**Background**

Test laboratories measure how housings, brake discs and panels vibrate by pointing a laser vibrometer at many spots in turn. Moving it by hand is slow and seldom repeats. We want a table-top six-axis collaborative arm that carries a three-beam laser vibrometer and works beside people without a fence. It will be sold from a catalogue to laboratories and small test shops, about 400 a year. It is a premium product: accuracy and safety come before price, but cost still counts.

**Goals**

- Carry 3 kg in all, sensor included, at a working radius of 620 mm from the shoulder axis to the last joint's axis.
- Turn every joint at 180°/s. The elbow needs 140° each way, the others a full turn each way.
- Return to a point within 0.05 mm.
- Bring the three beams to one spot at least 200 mm ahead of the sensor. Each beam is aimed by hand and keeps its aim when the front of its head is knocked with 80 N.
- Stop on contact, hold the load without power, and let a trapped person be freed with the main supply off.
- Let a joint's electronics be reached without taking the arm apart.

**Constraints**

- Arm and sensor together weigh at most 22 kg.
- The arm meets IP54; the sensor is used only in dry rooms.
- ISO 10218-1 applies.
- Benches have four M6 threads on a 110 mm circle and two 5 mm dowels 114 mm apart.
- The tool face follows ISO 9409-1-50-4-M6, with 24 V, 1 A and RS485 beside it. Supply and control for the tool run inside the arm.
- The existing cabinet supplies 48 V behind a 10 A breaker, a second 48 V line switched by the safety relay and backed by a battery, and CAN, through a size 3A rectangular connector. Ordinary work should take about 120 W.

**Design reasoning**

**The shoulder decides the arm**

The hardest case is the arm stretched level. The 3 kg load alone asks 3 × 9.81 × 0.62 = 18 N m of the shoulder joint, J2. The arm's own links bring the total to about 63 N m, an estimate still to be tested. Every gram far out therefore costs torque at J2. J1 stands upright, so weight puts no torque on its drive. J3 stays below 39 N m and the wrist joints below 13 N m by the same estimate, even with 3 kg added on top of the sensor.

**Motors in the joints, in three sizes**

The links are 274 and 230 mm long, and the wrist adds 116, which makes 620. Each joint is a closed unit with two connections, its output and a branch square to it.

Gathering the wrist motors at the elbow and driving by belt would move 3 × 0.21 kg of motor and brake inward by about 0.27 m. That saves 1.7 N m of 63, and it costs belts and a second kind of joint. One large joint size throughout would simplify stock. However, its gear set weighs 0.41 kg more than the small one, and three of them in the wrist add about 6.6 N m at J2, which is too much. So J1 and J2 are large, J3 is medium, and J4 to J6 are small.

**What gear and motor give**

All the gears are strain wave sets of 101 to 1. At 70 % efficiency, and after 0.05 N m of rotor drag, J2's motor gives (1.15 − 0.05) × 101 × 0.7 = 78 N m. Its size 20 gear bears 64 N m on average, so 64 is the rating. A size 17 gear bears only 51 and fails. J3 is rated at 45 N m, limited by its motor, and the wrists at 14 N m.

At 180°/s the output turns at 30 rpm and the motor at 3,030. J2's motor then gives its gear 63 × 3.14 / 0.7 = 283 W.

The brake sits on the fast shaft, where 1.2 N m holds 121 N m at J2's output. On the output side it would need the full torque and far more room.

**Two readings and a hollow centre**

A ring on the rotor commutates the motor. A second, absolute ring of 19 bits sits on a tube that turns with the output, so it sees the gear's wind-up. One step is 2π × 620 / 524,288 = 0.007 mm at full radius. The difference between the rings, together with motor current, also shows contact.

The tube has a 10 mm bore and carries the wires through the joint. The rotor shaft runs in a 6804 bearing, which locates it both ways, and in a lightly sprung 6803. A crossed roller bearing carries the output.

**Seams without a bolt flange**

Bolt flanges would stand out beyond the arm's skin. Instead, a spigot enters a socket, and countersunk screws lean 25° toward the spigot's root. Their tension pulls the seam shut. Eighteen M4 at 4 kN give 18 × 4 × sin 25° = 30.4 kN. At a friction of 0.15 and a mean radius of 43.5 mm, that carries 198 N m against the gear's 191 in an emergency stop. The medium seam carries 144 against 143 and the small one 74 against 70. These margins are thin and rest on an assumed friction, so samples of each size must be twisted until they slip before release. The large seam has a single dowel and needs more if it falls short. A torque wrench tightens each M4 to 3.5 N m and each M3 to 1.5, crosswise in three rounds. The margins also compare each seam only with its own joint: a collision in which J1's torque twists the arm about its length can load the outer seams with 191 N m, and is to be tested.

A seam that slips comes to bear on its 3 mm dowels. Each reaches 2.5 mm into the socket and at 100 N/mm² carries 0.75 kN, which is 26 N m in the medium seam and 23 in the small one. A single dowel would bring them to only 170 and 97 N m. The medium seams therefore have three, for 222 N m, and the small ones seven, for 237. The first dowel locates the seam. The others have 0.1 mm of play, so that all of them enter, and stand unevenly, so that the seam closes one way only. A blow can use up that play and turn a small seam by 0.1°, so the arm's calibration is checked after a collision. A silicone band covers each ring of screws.

**Cast outside, turned inside**

Housings, tubes, elbow and base are A356 castings, heat treated to T6. Stress does not size the tubes: at its 79 mm waist, with a 4.5 mm wall, the upper arm sees about 10 MPa from 191 N m. Stiffness and sound casting do.

The 2,400 housings a year, three sizes of one design, justify metal dies with sand cores. The base and the elbow, at 400 each, are sand cast. Caps are moulded ABS, cut at 30° so that they open the joint's rear toward the hand.

Motor cans and seal plates are turned from 6061. Output flanges are C45 steel at J1 and J2 and 7075 elsewhere, where weight matters more. Gaskets, bands and a PTFE ring with a wiper at each running gap keep out dust and splashes.

**Three beams on one spot**

The heads' fronts sit 39.5 mm from the tool's axis and lean in by 10°, so the beams meet 39.5 / tan 10° = 224 mm ahead. Fixed mounts would be simpler, but half a degree of error shifts a beam by 2 mm at the spot. Each head therefore stands on a 16 mm ball, clamped between two cones by a threaded socket. Tightened to 17 N m, the socket pulls about 3.8 kN and holds about 14 N m. With the barrel's front 138 mm ahead of the ball, that is about 100 N. Three set screws then lock it.

The heads stand on a round 10 mm plate, which three posts carry 57 mm above the adapter disc. When J5 turns, the tool's axis passes J4's at 116 mm, of which J4's cap takes 41 and leaves 75. A hexagon 146 mm across its flats would reach 84 and strike the cap. The round plate reaches 72 and clears it by 3 mm. The box that powers and clocks the heads hangs in that space.

**Wires that take a full turn**

A slip ring would have to pass power and bus together through a 10 mm bore. Loose wires do it more simply. At least 130 mm of wire lies free on each axis, so a full turn makes 360 / 0.13 = 2,770° per metre, of the 2,990 that the wire bears. Plugged sections lead from board to board, so each can be replaced by itself.

**Stopping and letting go**

The emergency stop opens both supply lines. The brakes close and the motor bridges lose their gate supply, whatever the software does. With the main line off, a battery in the cabinet can feed the safe line. One joint at a time is then released while a key is held, with its motor shorted to slow the fall. The arm can still sink onto the person it traps. The short must therefore open while a helper lifts, and a trial must show that one person can.

**Building and opening it**

Each joint is built from its housing outward and run on the bench before its cap goes on. The wrist is coupled first, each output before its branch, which would stand in the driver's way. For service, the taped panel peels off, three screws free the cap, and the drive board lies on top.

**Against the brief**

- 3 kg at 620 mm: to be tested. 63 of 64 N m leaves almost nothing. With the sensor pointing outward its weight lies beyond 620 mm, and J2 may pass its rating. The controller must therefore limit how much of J2's turning is done at that reach, so that its average stays within 64 N m; this limit isn't in the model yet. The sensor takes about 2.4 kg, so 0.6 is left. A full 3 kg on top of the sensor would ask about 78 N m. Long work at full reach also exceeds the gear's 52 N m rating at 2,000 rpm and costs life; how much is left has to be worked out before release.
- Speed and 0.05 mm: to be tested.
- Travel: met, with 155°, at the elbow, and by calculation at J1, whose wires must still outlast a test of repeated full turns or get more free length; missed at J2, J4 and J5, and at J6 while the sensor's data cable is on. Joints and wires allow 360° everywhere but at the elbow, the wires with only 7 % in hand, but on a bench the arm strikes the top before J2 completes a turn. When J4 turns with the sensor square to its axis, the sensor strikes the arm. J5 completes its turn only without the data cable and while J4 points it away from the forearm, and the sensor's plate then clears J4's cap by 3 mm. With J5 square to the forearm, the heads can strike the elbow: they reach 80 mm from the tool's axis, which leaves 36 for the elbow's 47. There are no hard stops, so the controller has to know the bench, the arm and the sensor, and stop before any of them meet; that function has still to be written. The data cable hangs in a loose loop, which may snag and needs a guide that is yet to be designed. J2 and J4 have no cheap cure, and J5 would need a wrist more than 11 mm longer: will the buyer accept their shorter travel?
- Beams: met at 224 mm, with aim by hand. At 10° each beam sees only 17 % of sideways motion, so sideways readings are noisier.
- 80 N knock: met by calculation, at about 100 N with a friction of 0.15.
- Mass: met by estimate, 16.5 + 2.4 = 18.9 kg.
- IP54, contact stop, ISO 10218-1 and 120 W: to be tested.
- 10 A breaker: to be tested. J2 and J3 lifting at full speed take 440 of its 480 W, so the controller must share out the power, and the breaker must bear peaks of 15 A for under a second.
- Rescue release: missed. Its firmware has to be written, and how a board tells lifting from sinking has to be worked out, so that the short opens for the helper and closes again when the arm sinks. Then comes the trial with one person.
- Holding without power: met by calculation, with 121 N m against 63 at J2, 61 against 39 at J3 and 30 against 13 in the wrist.
- Bench, cabinet and tool faces: met, with four M6 holes on 110 mm and dowel holes 114 mm apart, a size 3A inlet, and four M6 threads on 50 mm at the tool. The tool output is designed for 24 V at 1 A; its heating is to be tested.
- Tool supply inside the arm: met. The measurement data leaves by its own outside cable, which limits J5 and J6 in practice.
- Access to electronics: met, behind a taped panel and three screws.
- Price: not costed.

**A sinking arm**

The model that follows has neither the rescue release's firmware nor a cure for the travel of J2, J4 and J5. Both, and all else that is still to be written, designed, worked out or tested, must be settled before its sale, the rescue release first.

design.py (build123d, millimetres) builds the pieces and their assembly, and ends with product, the parts list, where each made piece names the folder of its shop programs. Its other words: bodies: what moves as one, the first standing still; joins: how the copies of a body hold; joints: a tree, each at 0 in the pose drawn; couples: gears, screws, belts and cables; order: each copy with the way it comes from, and how far; show: about six seconds of the product at work; stands: false if it is held, hung or bolted down; mounted: what a wall, door or bench holds; yearly: how many are made in a year; spec: the ratings, loads, sizes and flows of such a product; drives: what moves each axis; tools: tool points with their payload; harnesses: wires and cables with their ends, holds and runs, cut to length. Part 1 of 4:

FILE: design.py
"""Six-axis collaborative arm, 3 kg at 620 mm, carrying a three-head laser vibrometer."""
from collections import defaultdict
from dataclasses import dataclass
from functools import cache
from math import cos, hypot, radians, sin, sqrt, tan

from build123d import *


# ---------------------------------------------------------------- axes
SHOULDER_HEIGHT, UPPER_ARM, FOREARM, FLANGE_REACH = 135, 274, 230, 105
POSE = {"J1": 0, "J2": 19.5, "J3": -2, "J4": -15, "J5": -8.5, "J6": -40}  # from the upright arm, about each output
RANGE = {"J1": 360, "J2": 360, "J3": 155, "J4": 360, "J5": 360, "J6": 360}
SPEED = 180
RATIO, EFFICIENCY = 101, 0.7  # 200 and 202 teeth, flexspline held
DRAG = 0.05  # N m that a rotor loses in its seals and bearings

# ---------------------------------------------------------------- fits and fasteners
# Screws, set screws, pillars and studs go in with thread locker, except the caps' screws and the earth screw.
SLIP, PILOT, BOND, DOWEL_PRESS, BEARING_PRESS, TUBE_PRESS, RUBBER_PRESS = 0.06, 0.02, 0.06, 0.02, 0.012, 0.035, 0.3  # on the diameter, but BOND round the stator on the radius
LEAD_IN, EDGE = 0.5, 0.3
PITCH = {2: 0.4, 2.5: 0.45, 3: 0.5, 4: 0.7, 5: 0.8, 6: 1, 8: 1.25}
CLEAR = {2: 2.4, 2.5: 2.9, 3: 3.4, 4: 4.5, 5: 5.5, 6: 6.6}
CAP_HEAD = {2: 3.8, 2.5: 4.5, 3: 5.5, 4: 7, 5: 8.5, 6: 10}
KEY = {2: 1.5, 2.5: 2, 3: 2.5, 4: 3, 5: 4, 6: 5}
SMALL_KEY = {2.5: 1.5, 3: 2, 4: 2.5, 5: 3, 6: 4}
SUNK_HEAD = 2.24  # ISO 10642, times the thread

# ---------------------------------------------------------------- couplings: spigot, socket, dowel, slanted screws, band
# The screws lean toward the spigot's root, each in line with its thread, so that their own tension clamps the seam and draws the socket onto the spigot.
# Of class 10.9, an M4 at 3.5 N m pulls 4 kN and an M3 at 1.5 N m 2.3 kN. The three sizes of seam get 30, 24 and 14 kN, whose friction at 0.15 carries 198, 144 and 74 N m.
# In a collision J1's 191 N m can twist the outer seams too. They then slip onto their dowels, each of which adds 26 N m to a medium seam and 23 to a small one.
SCREW_LEAN = 25
BAND_RECESS, BAND_STRETCH, RUNNING_GAP = 1.5, 0.02, 0.5
SPIGOT_WALL, SPIGOT_MOUTH = 6, 3.5  # the mouth clears the heads of the output's screws
DOWEL, DOWEL_LENGTH, DOWEL_SEAT = 3, 8, 5
DOWEL_FIT, DOWEL_LOOSE, DOWEL_HOLE_DEPTH = DOWEL + PILOT, DOWEL + 0.1, 3.5  # a seam's first dowel locates it, the others bear once it slips


@dataclass(frozen=True)
class Coupling:
    """What lies under a band"""
    r: float
    band: float
    screw: int
    screw_length: int
    screws: int
    dowels: tuple = (0,)  # the gaps between screws that hold one, uneven so that the seam closes one way only

    rim = property(lambda c: c.r - BAND_RECESS)
    wall = property(lambda c: 1.5 * c.screw)
    socket = property(lambda c: c.rim - c.wall)
    spigot = property(lambda c: c.socket - SLIP / 2)
    mouth = property(lambda c: c.socket - SPIGOT_WALL)
    bore = property(lambda c: c.socket - c.wall - 1.5)
    dowel_r = property(lambda c: c.socket - SPIGOT_WALL / 2)
    depth = property(lambda c: c.band - 1.5)
    length = property(lambda c: c.band - 2)
    tapped = property(lambda c: c.screw_length + 5 * PITCH[c.screw])
    well = property(lambda c: round(SUNK_HEAD * c.screw + 0.05, 1))
    head_r = property(lambda c: c.rim - c.well / 2 * sin(radians(SCREW_LEAN)))
    head_z = property(lambda c: c.band / 2 - 0.8)


# ---------------------------------------------------------------- joints
# A joint's z runs toward its output, its branch points along +y, and the two axes cross at the origin.
WALL, BULKHEAD, BELLY_Z, CORE_ROUND = 4, 10, 5, 2
SLANT, BLEND_WRAP = 30, 82
GASKET, GASKET_FREE = 1.35, 2  # squeezed by a third
LIP_HEIGHT, LIP_THICK, LIP_ROOT, LIP_PLAY = 3.5, 2.2, 4, 0.3  # the housing's lip stands in the cap and takes its side loads
CAP_WALL = 2.2
CAP_SQUARENESS, CROWN_WIDTH, CROWN_RISE, CREST_WIDTH, RECESS_SLOPE, PANEL_SINK = 2.3, 9, 3.5, 2, 3, 1.5
CROWN = [(1.2, 2.3), (3.5, 1.3), (6.5, 0.4), (9.5, 0), (12, 0.7)]  # the crown rolls over into the recess: inset, drop from the crest
PANEL_THICK, PANEL_PLAY = 1, 0.4
CAP_BOSS, CAP_COUNTERBORE, CAP_SPRUE = 10, 6.4, 5.5  # the sprue is drilled out under the panel
FLANGE_PLATE, PILOT_DEPTH = 5.5, 1.5
SLIDE_THICK, SLIDE_WIDTH, SLIDE_GROOVE, SLIDE_LIP = 1.5, 3.8, 4, 0.4
WIPER_THICK, WIPER_HEIGHT, WIPER_BITE = 0.4, 0.7, 0.15
CORD, CORD_DEPTH, CASE_GROOVE, SPLINE_GROOVE = 1, 0.75, 1.5, 1.3  # O-rings between the reducer's clamped faces; a thinner cord has its groove in proportion
FLEX_FLANGE, FLEX_WALL, SEAL_PLATE, CAN_FLANGE, CAN_WALL, CAN_FLOOR = 2.5, 0.6, 3, 3, 4, 10.5
# The rear bearing locates the rotor both ways against the wave generator's thrust, 192 N in a collision: a retainer clamps its outer ring, a circlip holds its inner ring.
RETAINER_OD, RETAINER_THICK, RETAINER_SINK, RETAINER_NIP, RETAINER_SCREW_R, RETAINER_FLAT, RETAINER_THREAD = 44, 2, 0.2, 0.15, 18.5, 20, 4.5
WAVE_OD, WAVE_ID, WAVE_THICK, WAVE_HIGH, WAVE_BITE = 25.6, 21.4, 0.35, 1.4, 0.15  # 40 N on the floating front bearing take up the balls' play
SHAFT_BORE, SHAFT_SHOULDER, TAIL, TAIL_FLAT, RING_SEAT, RING_FLAT, MAGNET_OVERHANG = 14, 23, 19, 8.8, 17, 8.1, 1
CAM_PIN, CAM_PIN_HOLE, CAM_PIN_LENGTH, CAM_PIN_R = 2, 2.05, 6, 10.5  # set with retaining compound, it drives the wave generator
HUB, HUB_COLLAR, HUB_NOSE, HUB_BODY, HUB_HEIGHT, BEARING_RELIEF = 31, 33, 20, 13, 16, 29
TUBE_ID, TUBE_OD, TUBE_SEAT, TUBE_HEAD, TUBE_HEAD_THICK, TUBE_JOURNAL, TUBE_FLAT, TUBE_BELL = 10, 12.4, 13, 15, 1, 15, 5.75, 2
STACK = 62  # motor can to cap panel
BRAKE_LENGTH, BRAKE_EAR, BRAKE_HUB_SINK, BRAKE_SCREW_ANGLE = 14, 3, 2, 65
SHORT_PILLAR, CAP_PILLAR, LONG_PILLAR, PILLAR_STUD, PILLAR_FLATS = 10, 15, 20, 6, 5.5
BRIDGE_LEG, BRIDGE_FLOOR, BRIDGE_WIDTH, BRIDGE_WALL, BRIDGE_LIP, BRIDGE_HOLE, BRIDGE_SCREW_Y = 22, 6, 36, 9, 2.5, 19, 13
PAD_FROM, PAD_LENGTH, PAD_WIDTH, PAD, PAD_FREE = 16, 15, 18, 1.2, 1.5  # gap pad under the board's transistors
ENCODER_OD, ENCODER_WIDTH, ENCODER_GAP, ENCODER_HUB = 30, 4, 0.5, 14.6
READER_BORE, READER_THICK, READER_SCREW_R, READER_SCREW_ANGLES = 17, 2.5, 18.5, (135, 225)
BOARD_R, BOARD_HOLE, BOARD_FLAT, BOARD_THICK, BOARD_PILLAR_R, BOARD_PILLAR_ANGLES = 34, 11, 27, 1.6, 20, (45, 180, 315)
POWER_PEG, POWER_PEG_X, POWER_PEG_Y = 3, 20.7, 9.8  # for the Micro-Fit socket
PAIR_PEG, PAIR_PITCH, PAIR_PEG_X, PAIR_SOCKETS_Y = 1.7, 2.5, 19.5, (-6.4, -13.4)  # for the two Nano-Fit sockets
GRIP_BORE, FLANGE_GRIP_BORE, GRIP_OD, GRIP_FLANGE = 3.9, 3, 14, 1.5
GRIP_RISE, GRIP_LENGTH, GRIP_TIP, GRIP_THROAT = 12, 3, 7, 7
MOTOR_LEAD_ANGLE, SENSOR_PLUG_ANGLE, BRAKE_LEAD_ANGLE, READER_PLUG_ANGLES, LEAD_HOLE, PLUG_R = 294, 314, 273, (254, 229), 7, 29.5  # all on the side that the cap lays open
ROTOR_ANGLE = 180  # the encoder rings' set screws face that side too
READING = READER_THICK + ENCODER_GAP
BRIDGE_BEHIND = BRIDGE_LEG + BRIDGE_FLOOR
TUBE_BEHIND = BRIDGE_BEHIND + READING + ENCODER_WIDTH + 0.5
BOARD_BEHIND = BRIDGE_BEHIND + SHORT_PILLAR + BOARD_THICK


@dataclass(frozen=True)
class Ring:
    """A ball bearing or a shaft seal"""
    bore: int
    od: int
    width: int

    journal = property(lambda b: b.bore + BEARING_PRESS)  # m5
    seat = property(lambda b: b.od + PILOT)  # H7
    wall = property(lambda b: 0.16 * (b.od - b.bore))
    track_r = property(lambda b: b.bore / 2 + b.wall)


@dataclass(frozen=True)
class Clip:
    """A retaining ring on a shaft"""
    shaft: int
    groove: float
    thick: float
    height: float

    width = property(lambda c: round(c.thick + 0.1, 1))


REAR_BEARING, FRONT_BEARING, TUBE_BEARING = Ring(20, 32, 7), Ring(17, 26, 5), Ring(12, 21, 5)  # 6804, 6803, 6801
REAR_SEAL, FRONT_SEAL = Ring(25, 32, 4), Ring(17, 23, 3)
CIRCLIP, SNAP_RING = Clip(20, 19, 1.2, 2.6), Clip(17, 16.4, 1.2, 1.75)  # DIN 471, and one without lugs
CLIP_GAP, CLIP_LUG, CLIP_EYE = 3.6, 4, 2


@dataclass(frozen=True)
class Gear:
    """Hat-type strain wave set with its crossed roller bearing"""
    size: int
    od: float
    length: float
    width: float
    ring_pcd: float
    screws: int
    ring_screws: int
    case_screw: int
    ring_screw: int
    rated: float  # at 2000 rpm
    average: float  # the most that it bears without a rest
    peak: float  # at each start and stop
    momentary: float  # in an emergency stop
    grams: tuple  # flexspline, circular spline, wave generator, outer ring, inner ring
    spline_o_ring: tuple  # bore and cord, midway between the teeth and the screw holes

    pitch_r = property(lambda g: g.size * 1.27)
    bolt_r = property(lambda g: g.od / 2 - 3)
    ring_r = property(lambda g: g.od / 2 - 10)
    race_r = property(lambda g: g.ring_r + 1)
    rim_r = property(lambda g: g.od / 2 - 7)
    case_o_ring = property(lambda g: g.od - 13)


@dataclass(frozen=True)
class Motor:
    """Frameless motor of 18 slots and 20 poles"""
    od: int
    stack: int
    overhang: float
    gap_d: float
    bore: float
    rim: float
    torque: float
    amps: float
    grams: tuple  # wound stack, end turns, magnet rotor

    room_r = property(lambda m: m.od / 2 - m.rim + 0.7)


@dataclass(frozen=True)
class Brake:
    """Spring-applied disc brake. It holds 1.5 times the joint's weight load or more, and slips under the reducer's momentary torque"""
    r: float
    torque: float
    watts: int
    grams: float

    bolt_r = property(lambda b: b.r + 4)


@dataclass(frozen=True)
class Size:
    name: str
    coupling: Coupling
    belly: float  # largest radius
    out: float  # to the output's seam
    branch: float  # to the branch's seam
    flare: tuple  # length of the branch's blend, toward the output and toward the cap
    slant_z: float  # where the cap's cut crosses the axis
    cap: float  # to the face of the cap's panel
    cap_half: float  # half the width of the cap's end
    gear: Gear
    motor: Motor
    brake: Brake

    nose_z = property(lambda j: j.out - j.coupling.band - RUNNING_GAP)
    nose_r = property(lambda j: (j.gear.od + PILOT) / 2)  # centres flexspline and output bearing, bored in line with the can's seat
    gear_z = property(lambda j: j.out - j.coupling.depth - FLANGE_PLATE)
    race_z = property(lambda j: j.gear_z - j.gear.width - 1)
    flex_z = property(lambda j: j.gear_z - j.gear.length)
    seat_z = property(lambda j: j.flex_z - SEAL_PLATE - CAN_FLANGE)
    stack_z = property(lambda j: j.seat_z - 0.5 - j.motor.overhang - j.motor.stack)
    back_z = property(lambda j: STACK - j.cap)
    bearing_z = property(lambda j: j.back_z + RETAINER_SINK + RETAINER_THICK)
    can_r = property(lambda j: j.motor.od / 2 + CAN_WALL)
    lead_r = property(lambda j: j.brake.r + 3)
    cam_z = property(lambda j: j.gear_z - j.gear.width)
    tube_length = property(lambda j: j.gear_z + HUB_HEIGHT - j.back_z + TUBE_BEHIND)
    torque = property(lambda j: int(min(j.gear.average, (j.motor.torque - DRAG) * RATIO * EFFICIENCY)))
    panel_half = property(lambda j: j.cap_half - CROWN_WIDTH - CREST_WIDTH - RECESS_SLOPE)


LARGE = Size("Large", Coupling(r=48, band=12, screw=4, screw_length=12, screws=18),
             belly=51.5, out=69, branch=57, flare=(7, 13), slant_z=-37, cap=77, cap_half=46,
             gear=Gear(20, od=90, length=29, width=7.5, ring_pcd=62, screws=12, ring_screws=16, case_screw=35, ring_screw=20,
                       rated=52, average=64, peak=107, momentary=191, grams=(65, 100, 75, 295, 270), spline_o_ring=(54, CORD)),
             motor=Motor(70, 16, overhang=4.5, gap_d=51, bore=40, rim=2, torque=1.15, amps=9.2, grams=(183, 64, 92)), brake=Brake(26, torque=1.2, watts=7, grams=180))
MEDIUM = Size("Medium", Coupling(r=45, band=12, screw=4, screw_length=12, screws=14, dowels=(0, 5, 9)),
              belly=47, out=66, branch=58, flare=(7, 16), slant_z=-41, cap=80, cap_half=42.5,
              gear=Gear(17, od=80, length=26.5, width=6.5, ring_pcd=54, screws=12, ring_screws=16, case_screw=35, ring_screw=16,
                        rated=31, average=51, peak=70, momentary=143, grams=(53, 64, 42, 235, 187), spline_o_ring=(46, CORD)),
              motor=Motor(60, 14, overhang=4.5, gap_d=43, bore=33, rim=1.8, torque=0.7, amps=6.4, grams=(124, 47, 62)), brake=Brake(23.5, torque=0.6, watts=6, grams=135))
SMALL = Size("Small", Coupling(r=40, band=10, screw=3, screw_length=10, screws=14, dowels=(0, 1, 3, 5, 7, 9, 11)),
             belly=41.5, out=66, branch=50, flare=(12, 11), slant_z=-32, cap=74, cap_half=38,
             gear=Gear(14, od=70, length=23.5, width=6, ring_pcd=44, screws=8, ring_screws=8, case_screw=30, ring_screw=16,
                       rated=10, average=14, peak=36, momentary=70, grams=(43, 42, 20, 172, 116), spline_o_ring=(38, 0.6)),
             motor=Motor(50, 8, overhang=4, gap_d=35, bore=26, rim=1.6, torque=0.25, amps=3.4, grams=(55, 28, 28)), brake=Brake(21, torque=0.3, watts=5, grams=100))
SIZES = (LARGE, MEDIUM, SMALL)

# ---------------------------------------------------------------- links
ELBOW_MOUTH, ELBOW_END, ELBOW_BRANCH, ELBOW_BELLY, ELBOW_ROUND, ELBOW_FLARE = 48, 57, 54, 47, 14, (6, 2)
ELBOW_CROWN = 4
UPPER_TUBE = UPPER_ARM - LARGE.branch - MEDIUM.branch
FORE_TUBE = FOREARM - ELBOW_BRANCH - SMALL.branch
UPPER_WAIST = [(45.5, 31), (41, 61), (39.5, 85), (41, 110), (43.5, 133)]  # radius, height
FORE_WAIST = [(38, 26), (35.5, 47), (34.5, 65), (35.5, 83), (38, 101)]
TUBE_WALL, TUBE_LEDGE = 4.5, 6

# ---------------------------------------------------------------- base
BASE_HEIGHT = SHOULDER_HEIGHT - LARGE.out
FOOT_HALF, FOOT_HEIGHT, FOOT_SQUARENESS = 64, 8, 3
BASE_FLARE = [(FOOT_HEIGHT, 63.5, FOOT_SQUARENESS), (16, 59, 2.6), (26, 54.5, 2.3), (38, 51, 2.1), (52, 49, 2), (BASE_HEIGHT, LARGE.coupling.r, 2)]  # height, half width, squareness
BOLT_CIRCLE, BOLT_SEAT, BOLT_RECESS_R, BOLT_RECESS_SPREAD = 110, 9, 5.5, 52
BOLT_SPOT_DEPTH = 1.5  # a spot face as wide as the recess, for the head of an ISO 4762 M6
FOOT_DOWEL, FOOT_DOWEL_DEPTH, FOOT_DOWEL_R = 5, 6, 57
LID_R, LID_THICK, LID_RECESS, LID_SCREW_R, LID_SCREW_ANGLE, BASE_ROOM_R = 49.5, 1.5, 4.5, 45.5, 25, 41.5
LID_GASKET, LID_GASKET_FREE = 0.85, 1
BASE_NECK_R, BASE_NECK_Z = 36.5, 57
INLET_X, INLET_Z, INLET_BOSS_R, INLET_HOLE, INLET_SCREWS = 64.5, 25, 21, 22, 30  # size 3A bulkhead housing: two M3, 30 apart
INLET_SQUARE, INLET_LENGTH, INLET_FLANGE, INLET_BLEND = 25, 26, (40, 28, 3), 7
DUST_CAP_AT, DUST_CAP_SQUARE, DUST_CAP_LENGTH, TETHER_EYE = (46.5, 8, -6), 26, 16, 1

# ---------------------------------------------------------------- tool flange, ISO 9409-1-50-4-M6
FLANGE_LENGTH = FLANGE_REACH - SMALL.out
ISO_PCD, ISO_BOSS, ISO_BOSS_HEIGHT, ISO_RECESS, ISO_RECESS_DEPTH, ISO_PIN, ISO_PIN_ANGLE, ISO_THREAD = 50, 63, 6.5, 31.5, 6.2, 6, 45, 10  # 8.5 of full thread
FLANGE_FLOOR = 12.5
TOOL_BOARD, TOOL_BOARD_R, TOOL_PILLAR, TOOL_POST_R, TOOL_POST_ANGLE = 36, 19, 5, 22.5, 315
FITTING_Z, FITTING_SEAT, FITTING_SPOT, BUTTON_ANGLE, BUTTON_BEZEL, BUTTON_HEIGHT = 20, 39, 15, 45, 3, 8
SOCKET_ANGLE = 135
BUTTON_THREAD, SOCKET_THREAD, FINE_PITCH = 12, 10, 0.75

# ---------------------------------------------------------------- laser tool; its z starts at the flange's face
DISC_D, DISC_THICK, DISC_HOLE, DISC_SPARE_R, DISC_SPARE_ANGLE = 110, 7, 20, 48, -14
POST_D, POST_LENGTH, POST_R, POST_ANGLE = 12, 57, 47, 46
POST_THREAD = 12
CARRIER_R, CARRIER_THICK, NOTCH_WIDTH, NOTCH_ROOT, NOTCH_CORNER = 72, 10, 32, 48, 7  # round, to pass J4's cap when J5 turns
CARRIER_HOLES = [(5, 66, -60), (3.3, 59, -39), (3.3, 44, -58), (3.3, 47, 14), (3.3, 26, 30)]  # diameter, radius, angle; three of each
SPLITTER_R, SPLITTER_HEIGHT, SPLITTER_SCREW_R, SPLITTER_EAR, DATA_SOCKET_ANGLE = 22, 22, 32, 6, 200
LENS_R, LENS_Z, BEAM_TILT = 39.5, 230.5, 10
# A head's z runs along its beam from the front of the barrel, and its x points away from the tool's axis.
HEAD_OUTER, HEAD_INNER, HEAD_FRONT, HEAD_TOE, HEAD_BACK, HEAD_BEVEL = 15, -32, -30, -21, -115, 3
HEAD_OUTLINE = [(HEAD_OUTER, HEAD_FRONT), (-16, HEAD_FRONT), (-21, HEAD_TOE), (HEAD_INNER, HEAD_TOE), (HEAD_INNER, HEAD_BACK), (8, HEAD_BACK), (HEAD_OUTER, -107)]
TOE_ROUND = 6
MOUNT_Y, CASE_Y, LID_Y, HEAD_Y = -36, -13, 9.5, 13.5
GROOVES_Z, GROOVE_WIDTH, GROOVE_FROM_Y, GROOVE_TO_X = [-35 - 8.7 * k for k in range(4)] + [-75 - 8.7 * k for k in range(4)], 3.5, -18, -29
POCKET_X, POCKET_Z, POCKET_FLOOR, POCKET_CORNER = (-29, 12), (-98, -40), 4, 5.5
BAY_WIDTH, BAY_Z = 14, -108  # the module's cable lies here while the module is lowered into its pocket
PLATE_Z, PLATE_LENGTH, PLATE_WIDTH, PLATE_CORNER, PLATE_RECESS, PLATE_THICK, PLATE_PLAY = -68, 43, 16, 1.6, 1, 0.5, 0.2
CASE_DIMPLES, DIMPLE, DIMPLE_DEPTH = [(side * y, z) for y, z in ((2, -35), (2, -42), (4, -94), (4, -100)) for side in (1, -1)], 1.5, 1
MOUNT_HOLES, MOUNT_HOLE_SINK, MOUNT_HOLE_DEPTH = [(-19, -68), (-23, -108.5)], 8, 5
MOUNT_SLOT_AT, MOUNT_SLOT_LENGTH, MOUNT_SLOT_WIDTH, MOUNT_SLOT_DEPTH = (-11, -23.5), 11, 3, 2
LID_SCREWS, CORE_SCREWS = [(8, -103), (-27, -103), (-16, -35)], [(-6.5, -61), (-12.5, -90)]
LID_HOLES, LID_HOLE_DEPTH = [(5, 0, -46), (2.5, -4, -37), (2.5, 4, -37), (2.5, -4, -52), (2.5, 4, -52), (2, -19, -65), (2, -1, -94)], 2.5
MOUNT_SCREWS = [(-21, -48), (-21, -90), (-4, -68)]
BARREL_D, BARREL_THREAD, BARREL_STUB, BARREL_BORE, LENS_D, LENS_SEAT, LENS_EDGE = 30, 16, 8, 12, 25, 10, 4
BARREL_SCREW_Z, BARREL_SCREW_ANGLE, BARREL_DIMPLE_Z, BARREL_DIMPLE_ANGLE = -20, -20, -9, -40
BARREL_SPOT = BARREL_D + 1  # cut into the toe's round with the thread, so that the barrel's whole shoulder bears
BARREL_SEAM_Z, BARREL_SEAM_WIDTH, BARREL_SEAM_DEPTH = -12.5, 0.5, 0.3
BOOT_X, BOOT_Y, BOOT_D, BOOT_LENGTH, BOOT_THREAD, TOOL_CABLE = -6.5, -1.5, 14, 44, 12, 3.9
BOOT_NOSE, BOOT_TIP_D = 12, 10
BOOT_STUB, BOOT_CLAMP, BOOT_PLAY = BAY_Z - HEAD_BACK, 6, 0.6
SOCKET_D, SOCKET_LENGTH, BALL_D, BALL_Z, STUD_NECK, STUD_COLLAR = 25, 25, 16, 16, 8, 12
STUD_X, STUD_Y, STUD_THREAD, STUD_FLATS = -26, -25, 9, 10
SEAT_FOOT, SOCKET_GAP, SOCKET_MOUTH, SOCKET_FLARE, BALL_SCREW_RISE, BALL_SCREW_ANGLE = 3, 0.4, 14, 17, 2.5, -10
SPANNER_HOLE, SPANNER_DEPTH, SPANNER_Z, SPANNER_ANGLE = 3, 3, 21.5, 200
SEAT_THREAD, SEAT_TOP, BALL_CONE, SEAT_DOWEL_R, SEAT_DOWEL_HOLE = 20, 13.5, 25, 6.5, 3.3
CARRIER_Z = DISC_THICK + POST_LENGTH
BALL_W = (CARRIER_Z + CARRIER_THICK + BALL_Z - LENS_Z - STUD_X * sin(radians(BEAM_TILT))) / cos(radians(BEAM_TILT))
STUD_LENGTH = HEAD_BACK - BALL_W

UP = (Align.CENTER, Align.CENTER, Align.MIN)
DOWN = (Align.CENTER, Align.CENTER, Align.MAX)
FLIP = Rot(180, 0, 0)


# ================================================================ sketches and patterns
def polar(r, angle, z=0):
    return (r * cos(radians(angle)), r * sin(radians(angle)), z)


def circle_of(r, count, z=0, start=0):
    return [Pos(polar(r, start + 360 * k / count, z)) for k in range(count)]


def radial(r, angle, z):
    """A place on a cylinder, its z pointing outward."""
    return Rot(0, 0, angle) * Pos(r, 0, z) * Rot(0, 90, 0)


def chamfered(corners):
    """The points of an outline whose corners are (r, z) or (r, z, chamfer)."""
    points = []
    for k, (r, z, *size) in enumerate(corners):
        if not size:
            points.append((r, z))
            continue
        for other in (corners[k - 1], corners[(k + 1) % len(corners)]):
            share = size[0] / hypot(other[0] - r, other[1] - z)
            points.append((r + (other[0] - r) * share, z + (other[1] - z) * share))
    return points


def section(corners, plane=Plane.XZ):
    """Half the section of a turned shape."""
    with BuildSketch(plane) as sketch:
        with BuildLine():
            Polyline(chamfered(corners), close=True)
        make_face()
    return sketch.sketch


def ring(bore_r, outer_r, z0, z1, edge=None):
    corners = [(bore_r, z0), (outer_r, z0), (outer_r, z1), (bore_r, z1)]
    return [(r, z, edge) if edge and r else (r, z) for r, z in corners]


AROUND = range(90, 450, 10)


def squircle_r(half, squareness, angle):
    return half / (abs(cos(radians(angle))) ** squareness + abs(sin(radians(angle))) ** squareness) ** (1 / squareness)


def loop(points):
    return Wire([Edge.make_spline(points, periodic=True, parameters=list(range(len(points) + 1)))])


def squircle(half, squareness, z):
    """A rounded square; a squareness of 2 is a circle."""
    return loop([polar(squircle_r(half, squareness, a), a, z) for a in AROUND])


# ================================================================ couplings
# A coupling's origin is the middle of its seam, and its z points into the socket.
def coupling_screws(c, sink=0):
    """The floors of the wells, where the countersinks begin."""
    return [radial(c.head_r, 360 * (k + 0.5) / c.screws, c.head_z) * Rot(0, -SCREW_LEAN, 0) * Pos(0, 0, -sink) for k in range(c.screws)]


def coupling_dowels(c, z):
    """Each stands midway between two screws."""
    return [Pos(polar(c.dowel_r, 360 * k / c.screws, z)) for k in c.dowels]


def spigot(c):
    with BuildPart() as part:
        revolve(section([(0, 0), (c.spigot, 0), (c.spigot, c.length, LEAD_IN), (c.mouth, c.length), (c.mouth, c.length - SPIGOT_MOUTH), (0, c.length - SPIGOT_MOUTH)]), Axis.Z)
    return part.part


def spigot_holes(c):
    with BuildPart() as holes:
        with Locations(*coupling_screws(c)):
            Cylinder(c.screw / 2, c.tapped, align=DOWN)
        with Locations(*coupling_dowels(c, c.length)):
            Cylinder((DOWEL - DOWEL_PRESS) / 2, DOWEL_SEAT, align=DOWN)
    return holes.part


def sunk_hole(d, depth):
    """Clearance hole and countersink for an ISO 10642 screw whose top lies on z = 0."""
    head, hole = SUNK_HEAD * d / 2, CLEAR[d] / 2
    with BuildPart() as part:
        revolve(section([(0, 0.5), (head + 0.5, 0.5), (hole, hole - head), (hole, -depth), (0, -depth)]), Axis.Z)
    return part.part


def socket_holes(c):
    well, hole = c.well / 2, CLEAR[c.screw] / 2
    seat = turned([(0, c.well), (well, c.well), (well, 0), (hole, hole - well), (hole, -c.wall - 1), (0, -c.wall - 1)])
    with BuildPart() as holes:
        with Locations(*coupling_screws(c)):
            add(seat)
        for k, place in enumerate(coupling_dowels(c, c.depth)):
            with Locations(place):
                Cylinder((DOWEL_LOOSE if k else DOWEL_FIT) / 2, DOWEL_HOLE_DEPTH, align=UP)
    return holes.part


def band_profile(c):
    return ring(c.rim - round(BAND_STRETCH * c.r, 1), c.r, 0, c.band)


def band(c):
    """Seals a coupling's screws, in the colour of the arm. It is stretched on by 2 % and drawn at its free size"""
    with BuildPart() as part:
        revolve(section(band_profile(c)), Axis.Z)
    return part.part


def make_large_band(): return band(LARGE.coupling)
def make_medium_band(): return band(MEDIUM.coupling)
def make_small_band(): return band(SMALL.coupling)


# ================================================================ housings and elbow
UNDERSIDE = Plane(origin=(0, 0, 0), x_dir=(0, -1, 0), z_dir=(-1, 0, 0))  # holds the axis, on the side away from the branch


def barrel_r(j, z):
    """The barrel swells from its nose to its belly and narrows again toward the cap."""
    if z > BELLY_Z:
        return j.belly - (j.belly - j.coupling.r) * ((z - BELLY_Z) / (j.nose_z - BELLY_Z)) ** 2
    return j.belly - (j.belly - 1.03 * j.cap_half) * ((BELLY_Z - z) / (BELLY_Z + j.cap)) ** 2


def barrel_section(radius, z0, z1):
    with BuildSketch(UNDERSIDE) as sketch:
        with BuildLine():
            side = Spline([(radius(z), z) for z in (z0 + (z1 - z0) * k / 8 for k in range(9))])
            Polyline(side @ 1, (0, z1), (0, z0), side @ 0)
        make_face()
    return sketch.sketch


def branch_seam(length):
    return Pos(0, length, 0) * Rot(-90, 0, 0)


def saddle(radius, r, length, flare):
    """A branch along +y, lofted from its round seam until it runs out into a barrel of radius(z)."""
    def point(angle, t):
        x, z, _ = polar(r, angle)
        foot_z = z * (1 + (flare[0] * (r + z) + flare[1] * (r - z)) / (2 * r * r))
        foot_y, foot_x, _ = polar(radius(foot_z) - 0.2, BLEND_WRAP * x / r)
        seam, crotch, foot = Vector(x, length, z), Vector(x, sqrt(radius(z) ** 2 - x * x), z), Vector(foot_x, foot_y, foot_z)
        return seam * (1 - t) ** 2 + crotch * 2 * t * (1 - t) + foot * t * t

    rows = [loop([point(a, k / 6) for a in AROUND]) for k in range(7)]
    root = loop([(0.8 * p.X, 0, 0.9 * p.Z) for p in (point(a, 1) for a in AROUND)])
    faces = [Face(rows[0]), *Shell.make_loft(rows).faces(), *Shell.make_loft([rows[-1], root], ruled=True).faces(), Face(root)]
    return Solid(Shell(faces)).fix()


def slant_plane(j, back=0):
    """The cut between housing and cap, its normal toward the cap."""
    return Plane(origin=(0, 0, j.slant_z), x_dir=(1, 0, 0), z_dir=(0, -sin(radians(SLANT)), -cos(radians(SLANT)))).offset(back)


def rim_z(j, angle, back, wall=0):
    """Height of the slanted cut on the barrel, at that angle round it."""
    z = j.slant_z
    for _ in range(12):
        z = j.slant_z - back / cos(radians(SLANT)) - tan(radians(SLANT)) * (barrel_r(j, z) - wall) * sin(radians(angle))
    return z


def rim_outline(j, inset, low, high):
    """On the slanted cut, the outline of a wall that stays so far inside the barrel's skin between two heights."""
    def point(angle):
        z = rim_z(j, angle, (high + low) / 2 - (high - low) / 2 * sin(radians(angle)), inset)
        u, v, _ = slant_plane(j).to_local_coords(Vector(polar(barrel_r(j, z) - inset, angle, z)))
        return (u, v, 0)

    return loop([point(a) for a in AROUND])


def lip_outline(j, inset=0):
    return rim_outline(j, CAP_WALL + LIP_PLAY + inset, GASKET, LIP_HEIGHT)


def on_rim(j, outline, low, high):
    with BuildPart() as part:
        extrude(slant_plane(j, low) * Face(outline), high - low, dir=slant_plane(j).z_dir)
    return part.part


@cache
def housing_skin(j):
    branch = saddle(lambda z: barrel_r(j, z), j.coupling.r, j.branch, j.flare)
    with BuildPart() as skin:
        revolve(barrel_section(lambda z: barrel_r(j, z), -j.cap, j.nose_z), Axis.Z)
        add(branch)
    return skin.part


def branch_room(c, length, past):
    wide = c.r - WALL - 1
    with BuildPart() as room:
        revolve(section([(0, 0), (wide, 0), (wide, length - 12), (c.bore, length - 4), (c.bore, length + c.length + past), (0, length + c.length + past)], Plane.XY), Axis.Y)
    return room.part


def housing_room(j, past=1):
    """The cored room behind the bulkhead, where the cables pass the motor can. It narrows under the housing's lip"""
    front = j.seat_z - BULKHEAD
    branch, mouth = branch_room(j.coupling, j.branch, past), on_rim(j, lip_outline(j, LIP_THICK), -LIP_ROOT, j.cap)
    with BuildPart() as bead:
        with Locations(slant_plane(j, -LIP_ROOT)):
            Box(4 * j.belly, 4 * j.belly, j.cap, align=UP)
        add(mouth, mode=Mode.SUBTRACT)
    with BuildPart() as barrel:
        revolve(barrel_section(lambda z: barrel_r(j, z) - WALL, -j.cap - past, front), Axis.Z)
        fillet(barrel.edges().sort_by(Axis.Z)[-1], CORE_ROUND)
        add(bead.part, mode=Mode.SUBTRACT)
    with BuildPart() as room:
        add(branch)
        with Locations((0, j.branch - 3, front - CORE_ROUND - 0.5)):
            Box(4 * j.belly, 2 * j.branch, j.belly, align=(Align.CENTER, Align.MAX, Align.MIN), mode=Mode.SUBTRACT)
        add(barrel.part)
    return room.part


def housing_bores(j):
    back = j.seat_z - BULKHEAD - 1
    return [(0, back), (j.can_r, back), (j.can_r, j.seat_z), (j.nose_r, j.seat_z), (j.nose_r, j.nose_z - LEAD_IN), (j.nose_r + LEAD_IN, j.nose_z), (0, j.nose_z)]


def housing(j):
    skin, room, stub, holes = housing_skin(j), housing_room(j), spigot(j.coupling), spigot_holes(j.coupling)
    lip = on_rim(j, lip_outline(j), 0, LIP_HEIGHT)
    with BuildPart() as part:
        add(skin)
        split(bisect_by=slant_plane(j), keep=Keep.BOTTOM)
        add(lip)
        with Locations(branch_seam(j.branch)):
            add(stub)
            add(holes, mode=Mode.SUBTRACT)
        add(room, mode=Mode.SUBTRACT)
        revolve(section(housing_bores(j)), Axis.Z, mode=Mode.SUBTRACT)
        with Locations(*circle_of(j.gear.bolt_r, j.gear.screws, j.seat_z)):
            Cylinder(3 / 2, BULKHEAD + 1, align=DOWN, mode=Mode.SUBTRACT)
    return part.part


def make_large_housing(): return housing(LARGE)
def make_medium_housing(): return housing(MEDIUM)
def make_small_housing(): return housing(SMALL)


def elbow_r(z):
    return ELBOW_BELLY - (ELBOW_BELLY - MEDIUM.coupling.r) * ((z + 15) / (ELBOW_MOUTH + 15)) ** 2


ELBOW_SEAMS = [(MEDIUM.coupling, Pos(0, 0, ELBOW_MOUTH)), (SMALL.coupling, branch_seam(ELBOW_BRANCH))]


@cache
def elbow_skin():
    branch = saddle(elbow_r, SMALL.coupling.r, ELBOW_BRANCH, ELBOW_FLARE)
    with BuildPart() as skin:
        with BuildSketch(UNDERSIDE) as outline:
            with BuildLine():
                side = ThreePointArc([(elbow_r(z), z) for z in (ELBOW_CROWN / 2 - ELBOW_END, 0, ELBOW_MOUTH)])
                crown = TangentArc((0, -ELBOW_CROWN / 2 - ELBOW_END), side @ 0, tangent=(1, 0))
                Polyline(side @ 1, (0, ELBOW_MOUTH), crown @ 0)
            make_face()
            fillet(outline.vertices().sort_by_distance(side @ 0)[0], ELBOW_ROUND)
        revolve(axis=Axis.Z)
        add(branch)
    return skin.part


def elbow_room(past=1):
    c, wide, floor = MEDIUM.coupling, MEDIUM.coupling.r - WALL + 0.5, TUBE_WALL - ELBOW_END
    top = ELBOW_MOUTH + c.length + past
    branch = branch_room(SMALL.coupling, ELBOW_BRANCH, past)
    with BuildPart() as room:
        revolve(section([(0, floor), (wide, floor), (wide, ELBOW_MOUTH - 16), (c.bore, ELBOW_MOUTH - 4), (c.bore, top), (0, top)], UNDERSIDE), Axis.Z)
        fillet(room.edges().sort_by(Axis.Z)[0], ELBOW_ROUND - WALL)
        add(branch)
    return room.part


def make_elbow():
    skin, room = elbow_skin(), elbow_room()
    with BuildPart() as part:
        add(skin)
        for c, seam in ELBOW_SEAMS:
            add(seam * spigot(c))
            add(seam * spigot_holes(c), mode=Mode.SUBTRACT)
        add(room, mode=Mode.SUBTRACT)
    return part.part


# ================================================================ arm tubes
def waist_section(low, high, length, waist):
    with BuildSketch(Plane.XZ) as sketch:
        with BuildLine():
            side = Spline((low.r, low.band), *waist, (high.r, length - high.band))
            Polyline(side @ 1, (0, length - high.band), (0, low.band), side @ 0)
        make_face()
    return sketch.sketch


def tube_room_section(low, high, length, waist, past=1):
    """The cored inside follows the waist and closes in to a ledge under each socket"""
    with BuildSketch(Plane.XZ) as sketch:
        with BuildLine():
            side = Spline([(r - TUBE_WALL, z) for r, z in waist])
            Polyline(side @ 1, (high.mouth, length - high.depth - TUBE_LEDGE), (high.mouth, length + past), (0, length + past),
                     (0, -past), (low.mouth, -past), (low.mouth, low.depth + TUBE_LEDGE), side @ 0)
        make_face()
    return sketch.sketch


def tube_seams(low, high, length):
    return [(low, Location()), (high, Pos(0, 0, length) * Rot(0, 180, 0))]


def tube_socket(c):
    holes = socket_holes(c)
    with BuildPart() as part:
        revolve(section([(0, c.depth), (c.socket, c.depth), (c.socket, 0, LEAD_IN), (c.rim, 0, EDGE), (c.rim, c.band), (0, c.band)]), Axis.Z)
    return part.part, holes


def arm_tube(low, high, length, waist):
    with BuildPart() as part:
        revolve(waist_section(low, high, length, waist), Axis.Z)
        for c, seam in tube_seams(low, high, length):
            socket, holes = tube_socket(c)
            add(seam * socket)
            add(seam * holes, mode=Mode.SUBTRACT)
        revolve(tube_room_section(low, high, length, waist), Axis.Z, mode=Mode.SUBTRACT)
    return part.part


UPPER_ARM_TUBE = (LARGE.coupling, MEDIUM.coupling, UPPER_TUBE, UPPER_WAIST)
FOREARM_TUBE = (SMALL.coupling, SMALL.coupling, FORE_TUBE, FORE_WAIST)


def make_upper_arm(): return arm_tube(*UPPER_ARM_TUBE)
def make_forearm(): return arm_tube(*FOREARM_TUBE)


# ================================================================ caps
def cap_body(j, wall=0, back=GASKET):
    """The cap as a solid, from its slanted round rim to its rounded-square crown; with a wall, the room in it."""
    crest_z = wall - j.cap - PANEL_SINK
    edge_z, floor_z = crest_z + CROWN_RISE - wall / 3, wall - j.cap + PANEL_THICK

    def point(angle, t):
        z = rim_z(j, angle, back, wall)
        start, end = barrel_r(j, z) - wall, squircle_r(j.cap_half - wall, CAP_SQUARENESS, angle)
        return polar(start + (end - start) * (t + t * t) / 2, angle, z + (edge_z - z) * t)

    rows = [loop([point(a, k / 4) for a in AROUND]) for k in range(5)]
    crest = j.cap_half - CROWN_WIDTH
    if wall:
        steps = [(crest - wall / 5, crest_z), (crest - CREST_WIDTH + wall / 3, crest_z), (j.panel_half + wall / 3, floor_z)]
    else:
        steps = [(j.cap_half - inset, crest_z + drop) for inset, drop in CROWN] + [(j.panel_half, floor_z)]
    crown = [rows[-1], *[squircle(half, CAP_SQUARENESS, z) for half, z in steps]]
    faces = [Face(rows[0]), *Shell.make_loft(rows).faces(), *Shell.make_loft(crown, ruled=wall > 0).faces(), Face(crown[-1])]
    return Solid(Shell(faces)).fix()


def board_pillars(z):
    return [Pos(polar(BOARD_PILLAR_R, a, z)) for a in BOARD_PILLAR_ANGLES]


CAP_BOSS_HEIGHT = STACK - BOARD_BEHIND - CAP_PILLAR - PANEL_THICK


def cap_outside(j, back=GASKET):
    with BuildPart() as hole:
        seat = CAP_BOSS_HEIGHT - CAP_WALL
        revolve(section([(0, -0.2), (CAP_COUNTERBORE / 2 + 0.1, -0.2), (CAP_COUNTERBORE / 2, seat), (CLEAR[3] / 2, seat),
                         (CLEAR[3] / 2, CAP_BOSS_HEIGHT), (0, CAP_BOSS_HEIGHT)]), Axis.Z)
    with BuildPart() as part:
        add(cap_body(j, back=back))
        with Locations(*board_pillars(PANEL_THICK - j.cap)):
            add(hole.part, mode=Mode.SUBTRACT)
    return part.part


def cap_room(j):
    with BuildPart() as part:
        add(cap_body(j, CAP_WALL, back=-0.5))
        with Locations(*board_pillars(PANEL_THICK - j.cap + CAP_BOSS_HEIGHT)):
            Cone(CAP_BOSS / 2 + 0.4, CAP_BOSS / 2 - 0.4, 2 * CAP_BOSS_HEIGHT, align=DOWN, mode=Mode.SUBTRACT)
    return part.part


def cap(j):
    outside, room = cap_outside(j), cap_room(j)
    with BuildPart() as part:
        add(outside)
        add(room, mode=Mode.SUBTRACT)
        Hole(CAP_SPRUE / 2)
    return part.part


def make_large_cap(): return cap(LARGE)
def make_medium_cap(): return cap(MEDIUM)
def make_small_cap(): return cap(SMALL)


def cap_panel(j):
    with BuildPart() as part:
        extrude(Face(squircle(j.panel_half - PANEL_PLAY, CAP_SQUARENESS, 0)), PANEL_THICK, dir=(0, 0, 1))
    return part.part


def make_large_cap_panel(): return cap_panel(LARGE)
def make_medium_cap_panel(): return cap_panel(MEDIUM)
def make_small_cap_panel(): return cap_panel(SMALL)


def gasket(j):
    """Closed-cell EPDM, self-adhesive, round the lip on the housing's slanted cut"""
    with BuildPart() as part:
        extrude(Face(rim_outline(j, 0.1, 0, GASKET_FREE)), GASKET_FREE, dir=(0, 0, 1))
        extrude(Face(lip_outline(j, -0.05)), GASKET_FREE, dir=(0, 0, 1), mode=Mode.SUBTRACT)
    return part.part


def make_large_gasket(): return gasket(LARGE)
def make_medium_gasket(): return gasket(MEDIUM)
def make_small_gasket(): return gasket(SMALL)


# ================================================================ made parts of a joint
def cord_groove(z, width, bore, cord=CORD):
    """For an O-ring of that bore, in a face that looks toward the output."""
    width, depth = width * cord / CORD, CORD_DEPTH * cord / CORD
    return section(ring((bore + cord - width) / 2, (bore + cord + width) / 2, z - depth, z))


def motor_can_profile(j):
    stator, mouth, floor = j.motor.od / 2 + BOND, j.seat_z + CAN_FLANGE, j.back_z + CAN_FLOOR
    outside, flange, recess = j.can_r - SLIP / 2, j.gear.od / 2 - 0.2, RETAINER_OD / 2 + 0.2
    ledge, shoulder = j.bearing_z + RETAINER_NIP, j.bearing_z + REAR_BEARING.width
    return [(recess, j.back_z), (outside, j.back_z, LEAD_IN), (outside, j.seat_z), (flange, j.seat_z, EDGE), (flange, mouth, EDGE),
            (j.motor.od / 2 + 0.5, mouth, LEAD_IN), (j.motor.od / 2 + 0.5, mouth - 3), (stator, mouth - 4), (stator, j.stack_z), (j.motor.room_r, j.stack_z), (j.motor.room_r, floor),
            (BEARING_RELIEF / 2, floor), (BEARING_RELIEF / 2, shoulder), (REAR_BEARING.seat / 2, shoulder), (REAR_BEARING.seat / 2, ledge, EDGE), (recess, ledge)]


def retainer_seat(j):
    """The retainer's flat, on its x, leaves the hole for the motor's leads free."""
    return Pos(0, 0, j.bearing_z) * Rot(0, 0, MOTOR_LEAD_ANGLE) * FLIP


RETAINER_SCREWS = circle_of(RETAINER_SCREW_R, 3, RETAINER_THICK, 60)


def retainer_threads(j):
    return [retainer_seat(j) * place * Pos(0, 0, -RETAINER_THICK - RETAINER_NIP) for place in RETAINER_SCREWS]


def make_bearing_retainer():
    hole = sunk_hole(2.5, RETAINER_THICK)
    with BuildPart() as part:
        revolve(section(ring(BEARING_RELIEF / 2, RETAINER_OD / 2, 0, RETAINER_THICK)), Axis.Z)
        split(bisect_by=Plane.YZ.offset(RETAINER_FLAT), keep=Keep.BOTTOM)
        with Locations(*RETAINER_SCREWS):
            add(hole, mode=Mode.SUBTRACT)
    return part.part


def bridge_screws(j, z):
    x = sqrt((j.can_r - 3) ** 2 - BRIDGE_SCREW_Y ** 2)
    return [Pos(u * x, v * BRIDGE_SCREW_Y, z) for u, v in ((1, 1), (-1, 1), (-1, -1), (1, -1))]


def brake_screws(j, z):
    return circle_of(j.brake.bolt_r, 2, z, BRAKE_SCREW_ANGLE)


def tie_post(j):
    return Pos(0, j.brake.bolt_r, j.back_z)


def can_threads(j):
    return bridge_screws(j, j.back_z) + brake_screws(j, j.back_z) + [tie_post(j)]


CAN_THREAD, TROUGH = 8, 12


def trough_z(j):
    """The longest motor's end turns lie in a trough in the can's floor."""
    return j.stack_z - j.motor.overhang - 1


def motor_can(j):
    with BuildPart() as part:
        revolve(section(motor_can_profile(j)), Axis.Z)
        revolve(section(ring(j.motor.room_r - TROUGH, j.motor.room_r, trough_z(j), j.stack_z)), Axis.Z, mode=Mode.SUBTRACT)
        with Locations(*circle_of(j.gear.bolt_r, j.gear.screws, j.seat_z)):
            Cylinder(CLEAR[3] / 2, CAN_FLANGE, align=UP, mode=Mode.SUBTRACT)
        with Locations(*can_threads(j)):
            Cylinder(3 / 2, CAN_THREAD, align=UP, mode=Mode.SUBTRACT)
        with Locations(*retainer_threads(j)):
            Cylinder(2.5 / 2, RETAINER_THREAD, align=DOWN, mode=Mode.SUBTRACT)
        with Locations(polar(j.lead_r, MOTOR_LEAD_ANGLE, j.back_z)):
            Cylinder(LEAD_HOLE / 2, CAN_FLOOR + 3, align=UP, mode=Mode.SUBTRACT)
    return part.part


def make_large_motor_can(): return motor_can(LARGE)
def make_medium_motor_can(): return motor_can(MEDIUM)
def make_small_motor_can(): return motor_can(SMALL)


def seal_plate_profile(j):
    front, back, flange = j.flex_z + 1, j.flex_z - SEAL_PLATE - 2, j.gear.od / 2 - 0.2
    in_can, in_gear, bore, floor = j.motor.od / 2 + 0.5 - SLIP / 2, j.gear.rim_r - 0.5, REAR_SEAL.bore / 2 + 1, front - REAR_SEAL.width - 0.5
    return [(bore, back), (in_can, back, LEAD_IN), (in_can, back + 2), (flange, back + 2, EDGE), (flange, j.flex_z, EDGE),
            (in_gear, j.flex_z), (in_gear, front, EDGE), (REAR_SEAL.od / 2, front, LEAD_IN), (REAR_SEAL.od / 2, floor), (bore, floor)]


def seal_plate(j):
    with BuildPart() as part:
        revolve(section(seal_plate_profile(j)), Axis.Z)
        revolve(cord_groove(j.flex_z, CASE_GROOVE, j.gear.case_o_ring), Axis.Z, mode=Mode.SUBTRACT)
        with Locations(*circle_of(j.gear.bolt_r, j.gear.screws, j.flex_z)):
            Hole(CLEAR[3] / 2)
    return part.part


def make_large_seal_plate(): return seal_plate(LARGE)
def make_medium_seal_plate(): return seal_plate(MEDIUM)
def make_small_seal_plate(): return seal_plate(SMALL)


FRONT_BEARING_Z = 0.5  # from the reducer's face
WAVE_Z = FRONT_BEARING_Z + FRONT_BEARING.width
FRONT_SEAL_Z = WAVE_Z + WAVE_HIGH + 0.3 + FRONT_SEAL.width


def clip_grooves(j):
    """Behind the rear bearing, and ahead of the front bearing, which holds the wave generator on its shoulder."""
    return [ring(clip.groove / 2, clip.shaft / 2 + 1, z, z + clip.width) for clip, z in ((CIRCLIP, j.bearing_z - CIRCLIP.width), (SNAP_RING, j.gear_z + WAVE_Z))]


def shaft_flats(j):
    """Distance from the axis, start and end of the flats that drive the encoder ring and the brake disc."""
    tail = j.back_z - BRIDGE_LEG + READING
    return [(RING_FLAT, tail, tail + ENCODER_WIDTH), (TAIL_FLAT, tail + ENCODER_WIDTH, j.back_z - BRAKE_HUB_SINK + 0.5)]

def rotor_shaft_profile(j):
    """One ground journal carries wave generator, front bearing and front seal."""
    (_, tail, stop), (*_, neck) = shaft_flats(j)
    rear, front, magnets, tip = REAR_BEARING.journal / 2, FRONT_BEARING.journal / 2, j.motor.bore / 2 - BOND / 2, j.gear_z + FRONT_SEAL_Z
    shoulder, rotor_back, rotor_front = j.bearing_z + REAR_BEARING.width, j.stack_z - MAGNET_OVERHANG, j.stack_z + j.motor.stack + MAGNET_OVERHANG
    return [(SHAFT_BORE / 2, tail), (RING_SEAT / 2 - SLIP / 2, tail, EDGE), (RING_SEAT / 2 - SLIP / 2, stop), (TAIL / 2 - SLIP / 2, stop, EDGE),
            (TAIL / 2 - SLIP / 2, neck), (rear, neck + 0.8), (rear, shoulder),
            (SHAFT_SHOULDER / 2, shoulder), (SHAFT_SHOULDER / 2, rotor_back), (magnets, rotor_back, LEAD_IN), (magnets, rotor_front),
            (j.motor.bore / 2 + 1.5, rotor_front), (j.motor.bore / 2 + 1.5, rotor_front + 2), (REAR_SEAL.bore / 2, rotor_front + 2), (REAR_SEAL.bore / 2, j.cam_z, LEAD_IN),
            (front, j.cam_z), (front, tip, LEAD_IN), (SHAFT_BORE / 2, tip)]


def cam_pin(j):
    return Pos(0, CAM_PIN_R, j.cam_z)


def rotor_shaft(j):
    with BuildPart() as part:
        revolve(section(rotor_shaft_profile(j)), Axis.Z)
        for groove in clip_grooves(j):
            revolve(section(groove), Axis.Z, mode=Mode.SUBTRACT)
        for flat, start, end in shaft_flats(j):
            with Locations((0, flat, start)):
                Box(TAIL, 2, end - start, align=(Align.CENTER, Align.MIN, Align.MIN), mode=Mode.SUBTRACT)
        with Locations(cam_pin(j)):
            Cylinder(CAM_PIN_HOLE / 2, CAM_PIN_LENGTH / 2, align=DOWN, mode=Mode.SUBTRACT)
    return part.part


def make_large_rotor_shaft(): return rotor_shaft(LARGE)
def make_medium_rotor_shaft(): return rotor_shaft(MEDIUM)
def make_small_rotor_shaft(): return rotor_shaft(SMALL)


def output_seam(j):
    return Pos(0, 0, j.out) * FLIP


def output_flange_profile(j):
    c, seat, back = j.coupling, j.nose_r - SLIDE_THICK + SLIDE_LIP, j.gear_z - PILOT_DEPTH
    floor = j.out - c.depth
    return [(HUB / 2, j.gear_z + PILOT_DEPTH, EDGE), (HUB_COLLAR / 2 + 0.2, j.gear_z + PILOT_DEPTH), (HUB_COLLAR / 2 + 0.2, j.gear_z), (j.gear.ring_r + PILOT / 2, j.gear_z),
            (j.gear.ring_r + PILOT / 2, back, EDGE), (seat, back, LEAD_IN), (seat, j.out - c.band), (c.rim, j.out - c.band, EDGE), (c.rim, j.out, EDGE),
            (c.socket, j.out, LEAD_IN), (c.socket, floor), (HUB / 2, floor)]


def slide_groove(j):
    floor, top = j.nose_r - SLIDE_THICK, j.out - j.coupling.band
    return ring(floor, floor + SLIDE_LIP, top - SLIDE_GROOVE, top)


def output_screws(j, z):
    return circle_of(j.gear.ring_pcd / 2, j.gear.ring_screws, z)


def output_flange(j):
    holes = socket_holes(j.coupling)
    with BuildPart() as part:
        revolve(section(output_flange_profile(j)), Axis.Z)
        revolve(section(slide_groove(j)), Axis.Z, mode=Mode.SUBTRACT)
        with Locations(*output_screws(j, j.gear_z)):
            Hole(CLEAR[3] / 2)
        add(output_seam(j) * holes, mode=Mode.SUBTRACT)
    return part.part


def make_large_output_flange(): return output_flange(LARGE)
def make_medium_output_flange(): return output_flange(MEDIUM)
def make_small_output_flange(): return output_flange(SMALL)


def slide_ring_profile(j):
    """Snaps over the flange's lip, where the nose's bore locks it. Its thin wiper is larger than that bore, and lies over against it."""
    top = j.out - j.coupling.band
    inner, sleeve, wiper, back = j.nose_r - SLIDE_THICK, j.nose_r - WIPER_HEIGHT, j.nose_r + WIPER_BITE, top - SLIDE_WIDTH
    return [(inner, back), (wiper, back), (wiper, back + WIPER_THICK), (sleeve, back + WIPER_THICK), (sleeve, top), (inner, top)]


def turned(profile):
    with BuildPart() as part:
        revolve(section(profile), Axis.Z)
    return part.part


def make_large_slide_ring(): return turned(slide_ring_profile(LARGE))
def make_medium_slide_ring(): return turned(slide_ring_profile(MEDIUM))
def make_small_slide_ring(): return turned(slide_ring_profile(SMALL))


HUB_BEARING_Z, HUB_FLOOR = WAVE_Z + WAVE_HIGH, FRONT_SEAL_Z + 0.7
TUBE_HUB_PROFILE = [(TUBE_SEAT / 2, HUB_FLOOR), (FRONT_SEAL.bore / 2 + 1, HUB_FLOOR), (FRONT_SEAL.bore / 2 + 1, FRONT_SEAL_Z), (FRONT_SEAL.od / 2, FRONT_SEAL_Z),
                    (FRONT_SEAL.od / 2, HUB_BEARING_Z, EDGE), (FRONT_BEARING.seat / 2, HUB_BEARING_Z), (FRONT_BEARING.seat / 2, 0, LEAD_IN),
                    (HUB_COLLAR / 2, 0, EDGE), (HUB_COLLAR / 2, PILOT_DEPTH), (HUB / 2 - BOND / 4, PILOT_DEPTH), (HUB / 2 - BOND / 4, HUB_BODY, LEAD_IN),
                    (HUB_NOSE / 2, HUB_BODY), (HUB_NOSE / 2, HUB_HEIGHT, LEAD_IN), (TUBE_SEAT / 2, HUB_HEIGHT, EDGE)]


TUBE_END = TUBE_BEARING.bore - 0.004  # h5


def cable_tube_profile(j):
    """Pressed into the hub up to its head. The ground far end runs in the bridge's ball bearing and carries the output's encoder ring."""
    end, seat, journal, entry = -j.tube_length, (TUBE_SEAT + TUBE_PRESS) / 2, TUBE_END / 2, HUB_FLOOR - HUB_HEIGHT
    return [(TUBE_ID / 2, end, EDGE), (journal, end, EDGE), (journal, end + TUBE_JOURNAL), (TUBE_OD / 2, end + TUBE_JOURNAL), (TUBE_OD / 2, entry - 1),
            (seat, entry), (seat, 0), (TUBE_HEAD / 2, 0), (TUBE_HEAD / 2, TUBE_HEAD_THICK, EDGE), (TUBE_ID / 2, TUBE_HEAD_THICK)]


def cable_tube(j):
    with BuildPart() as part:
        revolve(section(cable_tube_profile(j)), Axis.Z)
        fillet(part.edges().filter_by(GeomType.CIRCLE).group_by(Axis.Z)[-1].sort_by(SortBy.RADIUS)[0], TUBE_BELL)
        with Locations((0, TUBE_FLAT, -j.tube_length)):
            Box(TUBE_OD, 2, ENCODER_WIDTH, align=(Align.CENTER, Align.MIN, Align.MIN), mode=Mode.SUBTRACT)
    return part.part


def make_tube_hub(): return turned(TUBE_HUB_PROFILE)
def make_cable_tube(): return cable_tube(LARGE)
def make_wrist_cable_tube(): return cable_tube(SMALL)


def reader_screws(z):
    return [Pos(polar(READER_SCREW_R, a, z)) for a in READER_SCREW_ANGLES]


def bridge_outline(j, z=0):
    with BuildSketch(Plane.XY.offset(z)) as sketch:
        Circle(j.can_r + BRIDGE_LIP)
        Rectangle(4 * j.can_r, BRIDGE_WIDTH, mode=Mode.INTERSECT)
        fillet(sketch.vertices().filter_by(lambda v: abs(v.Y) > 1), 1)
    return sketch.sketch


BRIDGE_SEAT = TUBE_BEARING.od - BEARING_PRESS


def encoder_bridge(j):
    """Spans the brake, centred on the motor can. It carries the tube's bearing, both readers and the board, whose heat its pedestal leads into the can."""
    outer, pilot, floor = j.can_r + BRIDGE_LIP, j.can_r, j.back_z - BRIDGE_LEG
    top, back, stop = j.back_z + BRIDGE_LIP, j.back_z - BRIDGE_BEHIND, floor - TUBE_BEARING.width
    with BuildPart() as part:
        extrude(bridge_outline(j, back), top - back)
        with BuildSketch(Plane.XY.offset(back)):
            Circle(outer)
            with Locations((PAD_FROM, 0)):
                Rectangle(outer, PAD_WIDTH + 1, align=(Align.MIN, Align.CENTER), mode=Mode.INTERSECT)
        extrude(amount=PAD - SHORT_PILLAR)
        revolve(section([(0, top), (pilot + LEAD_IN, top), (pilot, top - LEAD_IN), (pilot, j.back_z), (outer - BRIDGE_WALL, j.back_z), (outer - BRIDGE_WALL, floor),
                         (BRIDGE_SEAT / 2, floor, EDGE), (BRIDGE_SEAT / 2, stop), (BRIDGE_HOLE / 2, stop), (BRIDGE_HOLE / 2, back), (0, back)]), Axis.Z, mode=Mode.SUBTRACT)
        for places, d, depth in ((bridge_screws(j, back), CLEAR[3], BRIDGE_BEHIND), (board_pillars(back), 3, BRIDGE_FLOOR), (reader_screws(back), 2, BRIDGE_FLOOR)):
            with Locations(*places):
                Cylinder(d / 2, depth, align=UP, mode=Mode.SUBTRACT)
    return part.part


def make_large_encoder_bridge(): return encoder_bridge(LARGE)
def make_medium_encoder_bridge(): return encoder_bridge(MEDIUM)
def make_small_encoder_bridge(): return encoder_bridge(SMALL)
